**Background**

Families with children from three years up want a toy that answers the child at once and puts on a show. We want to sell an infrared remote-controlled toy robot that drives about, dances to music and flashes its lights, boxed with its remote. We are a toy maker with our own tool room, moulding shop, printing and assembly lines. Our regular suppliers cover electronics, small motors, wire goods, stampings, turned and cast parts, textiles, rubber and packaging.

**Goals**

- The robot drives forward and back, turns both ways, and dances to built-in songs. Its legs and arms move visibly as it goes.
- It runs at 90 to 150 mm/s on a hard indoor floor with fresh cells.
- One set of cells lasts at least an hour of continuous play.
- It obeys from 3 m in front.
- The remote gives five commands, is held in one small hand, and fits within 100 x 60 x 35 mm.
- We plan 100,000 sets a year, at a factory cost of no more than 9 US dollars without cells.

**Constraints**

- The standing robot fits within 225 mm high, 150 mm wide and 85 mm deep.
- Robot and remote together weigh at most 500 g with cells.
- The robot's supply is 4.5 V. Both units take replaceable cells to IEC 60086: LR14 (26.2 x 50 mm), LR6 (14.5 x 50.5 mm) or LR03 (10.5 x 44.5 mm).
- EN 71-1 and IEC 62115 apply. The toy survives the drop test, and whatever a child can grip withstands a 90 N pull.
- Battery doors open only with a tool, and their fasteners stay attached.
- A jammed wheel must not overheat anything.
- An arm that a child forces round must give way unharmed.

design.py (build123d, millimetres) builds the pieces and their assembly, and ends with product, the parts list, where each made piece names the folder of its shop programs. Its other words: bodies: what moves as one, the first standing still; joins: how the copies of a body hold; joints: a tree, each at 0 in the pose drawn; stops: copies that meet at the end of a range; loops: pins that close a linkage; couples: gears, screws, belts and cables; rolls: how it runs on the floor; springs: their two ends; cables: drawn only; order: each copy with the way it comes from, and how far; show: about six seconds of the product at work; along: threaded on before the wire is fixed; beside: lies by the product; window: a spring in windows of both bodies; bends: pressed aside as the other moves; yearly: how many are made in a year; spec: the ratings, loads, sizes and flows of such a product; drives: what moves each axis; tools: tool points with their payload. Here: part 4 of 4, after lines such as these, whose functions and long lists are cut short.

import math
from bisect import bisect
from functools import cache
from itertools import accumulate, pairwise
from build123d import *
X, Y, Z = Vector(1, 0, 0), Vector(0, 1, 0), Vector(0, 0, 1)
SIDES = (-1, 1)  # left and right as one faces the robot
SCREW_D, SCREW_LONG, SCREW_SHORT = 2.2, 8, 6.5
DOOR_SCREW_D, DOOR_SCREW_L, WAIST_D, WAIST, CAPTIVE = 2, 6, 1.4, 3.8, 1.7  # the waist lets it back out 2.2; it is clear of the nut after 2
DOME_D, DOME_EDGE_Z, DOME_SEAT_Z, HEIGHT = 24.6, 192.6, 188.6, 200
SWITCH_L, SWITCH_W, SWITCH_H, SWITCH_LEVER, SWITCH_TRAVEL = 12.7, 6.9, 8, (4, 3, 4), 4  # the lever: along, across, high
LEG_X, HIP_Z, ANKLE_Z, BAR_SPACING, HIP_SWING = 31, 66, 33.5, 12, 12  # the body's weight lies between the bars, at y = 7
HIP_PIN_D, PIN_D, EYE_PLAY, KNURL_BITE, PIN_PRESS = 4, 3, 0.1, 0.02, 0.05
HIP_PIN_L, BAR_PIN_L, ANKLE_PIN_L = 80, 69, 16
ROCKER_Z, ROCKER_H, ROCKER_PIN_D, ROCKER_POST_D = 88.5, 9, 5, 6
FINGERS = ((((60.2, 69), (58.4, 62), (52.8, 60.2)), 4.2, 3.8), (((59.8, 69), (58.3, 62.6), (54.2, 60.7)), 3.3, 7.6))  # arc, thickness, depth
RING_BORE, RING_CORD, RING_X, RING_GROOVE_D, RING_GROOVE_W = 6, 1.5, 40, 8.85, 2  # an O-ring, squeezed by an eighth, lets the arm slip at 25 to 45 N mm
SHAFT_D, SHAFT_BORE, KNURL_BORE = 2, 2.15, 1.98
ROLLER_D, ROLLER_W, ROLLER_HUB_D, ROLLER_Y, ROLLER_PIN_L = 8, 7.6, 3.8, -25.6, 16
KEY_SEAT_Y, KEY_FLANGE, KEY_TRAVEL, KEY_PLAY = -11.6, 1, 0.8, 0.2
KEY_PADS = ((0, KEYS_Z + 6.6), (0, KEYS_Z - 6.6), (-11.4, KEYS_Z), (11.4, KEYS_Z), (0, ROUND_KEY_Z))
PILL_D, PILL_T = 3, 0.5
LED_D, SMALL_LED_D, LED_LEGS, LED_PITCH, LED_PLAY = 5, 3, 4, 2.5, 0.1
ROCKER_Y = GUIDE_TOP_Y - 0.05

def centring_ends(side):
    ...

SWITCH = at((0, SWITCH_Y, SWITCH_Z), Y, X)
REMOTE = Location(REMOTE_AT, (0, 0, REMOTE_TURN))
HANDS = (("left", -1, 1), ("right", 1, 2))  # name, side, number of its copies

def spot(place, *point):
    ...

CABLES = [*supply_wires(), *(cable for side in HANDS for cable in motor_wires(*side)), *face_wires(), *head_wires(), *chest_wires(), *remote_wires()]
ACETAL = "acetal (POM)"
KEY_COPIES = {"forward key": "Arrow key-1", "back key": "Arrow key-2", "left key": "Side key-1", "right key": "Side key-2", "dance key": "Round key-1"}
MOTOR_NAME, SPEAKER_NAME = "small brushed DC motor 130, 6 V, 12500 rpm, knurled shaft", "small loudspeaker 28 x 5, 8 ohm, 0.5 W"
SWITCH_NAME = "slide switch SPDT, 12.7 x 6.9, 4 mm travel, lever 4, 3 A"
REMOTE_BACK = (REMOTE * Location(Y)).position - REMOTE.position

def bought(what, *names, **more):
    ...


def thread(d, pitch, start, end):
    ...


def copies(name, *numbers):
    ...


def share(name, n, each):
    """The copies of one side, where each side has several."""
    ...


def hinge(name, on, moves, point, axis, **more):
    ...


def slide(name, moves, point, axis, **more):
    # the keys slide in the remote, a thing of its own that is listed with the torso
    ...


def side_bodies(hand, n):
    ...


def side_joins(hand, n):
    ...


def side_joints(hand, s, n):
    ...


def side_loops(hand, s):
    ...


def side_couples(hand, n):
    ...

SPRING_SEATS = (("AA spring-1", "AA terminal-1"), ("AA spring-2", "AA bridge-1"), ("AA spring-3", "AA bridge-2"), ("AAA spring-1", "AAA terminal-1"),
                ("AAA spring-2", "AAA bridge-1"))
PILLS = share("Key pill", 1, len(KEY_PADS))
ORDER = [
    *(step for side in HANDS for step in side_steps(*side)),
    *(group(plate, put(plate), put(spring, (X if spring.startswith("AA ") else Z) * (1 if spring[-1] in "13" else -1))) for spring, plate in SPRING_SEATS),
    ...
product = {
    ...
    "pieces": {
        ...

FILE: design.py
        **bought("washer-head tapping screw ST2.2 x 6.5, head 8", "Guide screw", "Rocker screw", "Hub screw", material="steel", finish="zinc steel", grams=0.5,
                 threads=thread(SCREW_D, -0.8, 0, SCREW_SHORT)),
        **bought(f"captive pan head screw M{DOOR_SCREW_D} x {DOOR_SCREW_L}", "Door screw", material="steel", finish="zinc steel", grams=0.25,
                 threads=thread(DOOR_SCREW_D, 0.4, WAIST, DOOR_SCREW_L)),
        **bought(f"ISO4032 M{DOOR_SCREW_D}", "Door nut"),
        **bought(f"conductive carbon pill {PILL_D} x {PILL_T}, under 100 ohm", "Key pill", material="silicone", finish="black rubber", grams=0.004),
        **bought("ceramic capacitor 100 nF 50 V, axial", "Motor capacitor", material="ceramic", finish="#d9a441 plastic", grams=0.1),
        **bought("resettable fuse (PTC), radial, holds 0.9 A, trips at 1.8 A", "Fuse", material="epoxy", finish="#d9a441 plastic", grams=0.3),
        **bought(f"ISO2338 {PIN_D}x{ANKLE_PIN_L}", "Ankle pin"),
        **bought(f"ISO2338 {SHAFT_D}x{ROLLER_PIN_L}", "Roller pin"),
        **bought(f"ORING {RING_BORE}x{RING_CORD}", "Clutch ring"),
        **bought("CELL AA", "AA cell", grams=23),
        **bought("CELL AAA", "AAA cell", grams=11.5),
        **bought(f"LED {LED_D}", "LED", finish="clear"),
        **bought("LED 3 mm, 940 nm, 0.1 A pulsed, 0.02 W mean", "Infrared LED", material="epoxy", finish="clear", grams=0.1),
        **bought("infrared receiver 38 kHz, 2.7 to 5.5 V", "Infrared receiver", material="epoxy", finish="black plastic", grams=0.3),
        **bought(MOTOR_NAME, "Motor", material="steel", finish="zinc steel", grams=16.6),
        **bought(MOTOR_NAME, "Motor shaft", material="steel", finish="steel", grams=0.27),
        **bought(SPEAKER_NAME, "Speaker", material="steel", finish="zinc steel", grams=5.2),
        **bought(SPEAKER_NAME, "Speaker cone", material="PET", finish="black plastic", grams=0.16, flexible=True),
        **bought(SPEAKER_NAME, "Speaker gasket", material="card", finish="black plastic", grams=0.08),
        **bought(SPEAKER_NAME, "Speaker terminals", material="FR4", finish="green", grams=0.03),
        **bought(SWITCH_NAME, "Switch", material="steel", finish="zinc steel", grams=1.54),
        **bought(SWITCH_NAME, "Switch lever", material=ACETAL, finish="black plastic", grams=0.3),
    },
    "bodies": {"torso": ["Torso rear-1"], "rocker": ["Rocker-1"], "switch": ["Switch lever-1"], **side_bodies("left", 1), **side_bodies("right", 2),
               **{name: [copy] for name, copy in KEY_COPIES.items()}},
    "joins": [
        *(join for hand, s, n in HANDS for join in side_joins(hand, n)),
        ["Hip pin-1", "Hip frame-1", "press"], ["Bar pin-1", "Hip frame-1", "press"],
        ["LED-1", "Eye carrier-1", "glue"], ["LED-2", "Eye carrier-1", "glue"], ["LED-3", "Crown base-1", "glue"], ["LED-4", "Hip frame-1", "glue"],
        ["Infrared LED-1", "Remote cap-1", "glue"],
        ["Crown dome-1", "Crown base-1", "glue"], ["Collar-1", "Torso front-1", "glue"], ["Infrared receiver-1", "Eye carrier-1", "glue"],
        ["Speaker gasket-1", "Head rear-1", "glue"],
        ["Grip left-1", "Remote front-1", "glue"], ["Grip right-1", "Remote front-1", "glue"],
        *([part, "Torso rear-1", "press"] for part in (*copies("AA bridge", 1, 2), *copies("AA terminal", 1, 2), "Door nut-1")),
        *([part, "Remote rear-1", "press"] for part in ("AAA bridge-1", *copies("AAA terminal", 1, 2), "Door nut-2")),
        *([spring, plate, "solder"] for spring, plate in SPRING_SEATS), ["Fuse-1", "AA terminal-2", "solder"],
        *(["Key mat-1", pill, "overmould"] for pill in PILLS),
    ],
    "joints": [
        *(joint for side in reversed(HANDS) for joint in side_joints(*side)),
        hinge("rocker", "torso", "rocker", (0, ROCKER_Y, ROCKER_Z), Y),
        slide("switch", "switch", spot(SWITCH), X, range=[0, SWITCH_TRAVEL]),
        *(slide(name, name, spot(REMOTE, x, KEY_SEAT_Y, z), REMOTE_BACK, range=[0, KEY_TRAVEL]) for name, (x, z) in zip(KEY_COPIES, KEY_PADS)),
    ],
    "stops": [{"joint": "right hip", "at": s * HIP_SWING, "between": ["Leg rear right-1", "Parallel bar-2"]} for s in SIDES],
    "loops": [loop for hand, s, n in HANDS for loop in side_loops(hand, s)],
    "couples": [couple for hand, s, n in HANDS for couple in side_couples(hand, n)],
    "springs": [{"copy": f"Centring spring-{n}", "from": ["torso", list(centring_ends(s)[0])], "to": [f"{hand} slider", list(centring_ends(s)[1])], "window": True}
                for hand, s, n in HANDS],
    "bends": [["Key mat-1", copy] for copy in KEY_COPIES.values()],
    # only the robot rolls, and its boots' wheels run faster in turn to stride, or against each other to spin
    "rolls": {"along": list(-Y), "wheels": [wheel for hand, s, n in HANDS
                                            for wheel in ([f"{hand} wheels", *share("Tyre", n, 2)], [f"{hand} roller", f"Roller-{n}"])]},
    # 81:1 and 0.65 efficient; at 4.5 V the motor runs free at 9400 rpm, and at the controller's limit of 0.39 A it gives 1.15 mN m
    "drives": [{"joint": f"{hand} wheels", "by": [f"Motor-{n}", f"Motor shaft-{n}"], "rated": 0.03, "peak": 0.06, "speed": 550} for hand, s, n in HANDS],
    # Robot, one rail: 4.5 V from 3 AA cells, through the fuse on the plus tab (holds 0.9 A, trips at 1.8 A), the slide switch (3 A) and AWG 24 to J1 (2 A).
    #   0.65 A running; 1.1 A at most: 2 x 0.39 A for the motors, 0.07 A for the lamps, 0.25 A for the speaker
    #   left motor, right motor: a MOSFET bridge each (4 A), with every gate on its own pin of U1 for dead time; U1 reads a shunt under each bridge,
    #     holds the current to 0.39 A (0.9 W in a jammed motor) and switches off after 1 s of that; bridges and plugs bear the unchopped stall current too, 0.7 A each, but the motors still lack fuses against it;
    #     J2 and J3 (1 A), a pair of wires each through neck, hip and leg; 100 nF across the tabs of each motor
    #   eye, crown and chest lamps: 18 mA each through 68 ohm, switched by Q1; J5 poles 1, 2, 6 and 7 to the eyes, J7 to the crown, J4 through the neck to the chest,
    #     both on poles 1 and 3
    #   speaker: the voice chip U2, amplified by Q3 with 8.2 ohm in its emitter, to J6 poles 1 and 4; infrared receiver: filtered supply and an input of U1, J5 poles 3 to 5
    #   no brakes and no encoders: the 81:1 gearing holds the wheels, and the slide switch stops everything
    #   reversed cells don't reach the contacts' pips; should one touch, Q2 blocks the supply
    # Remote, one rail: 3 V from 2 AAA cells, to J1; the infrared LED takes pulses of 0.1 A from Q1, through J2 poles 1 and 3; each key's carbon pill bridges a comb at an input of U1.
    "cables": CABLES,
    "tools": [{"on": f"Arm front {hand}-1", "at": [s * FINGERS[0][0][-1][0], 0, FINGERS[0][0][-1][1]], "payload_kg": 0}
              for hand, s, n in HANDS],  # the hands hold nothing
    "order": ORDER,
    "beside": ["Remote front-1", "Remote rear-1"],  # in use it is in the child's hand
    "show": [
        {"move": {"switch": SWITCH_TRAVEL}, "seconds": 0.3},
        {"light": True, "seconds": 0.3},
        {"move": {"forward key": KEY_TRAVEL}, "seconds": 0.3},
        *({"move": {"right hip": s * HIP_SWING, "roll": 30 * (k + 1)}, "seconds": 0.7} for k, s in enumerate(SIDES * 2)),
        {"move": {"right hip": 0, "roll": 140, "forward key": 0}, "seconds": 0.5},
        {"move": {"back key": KEY_TRAVEL}, "seconds": 0.2},
        {"move": {"roll": 0}, "seconds": 1.5},
    ],
    "spec": {"size": [None, None, HEIGHT], "grams": 425, "volts": 4.5},  # an estimate: 370 for the robot and 55 for the remote, with their cells
}
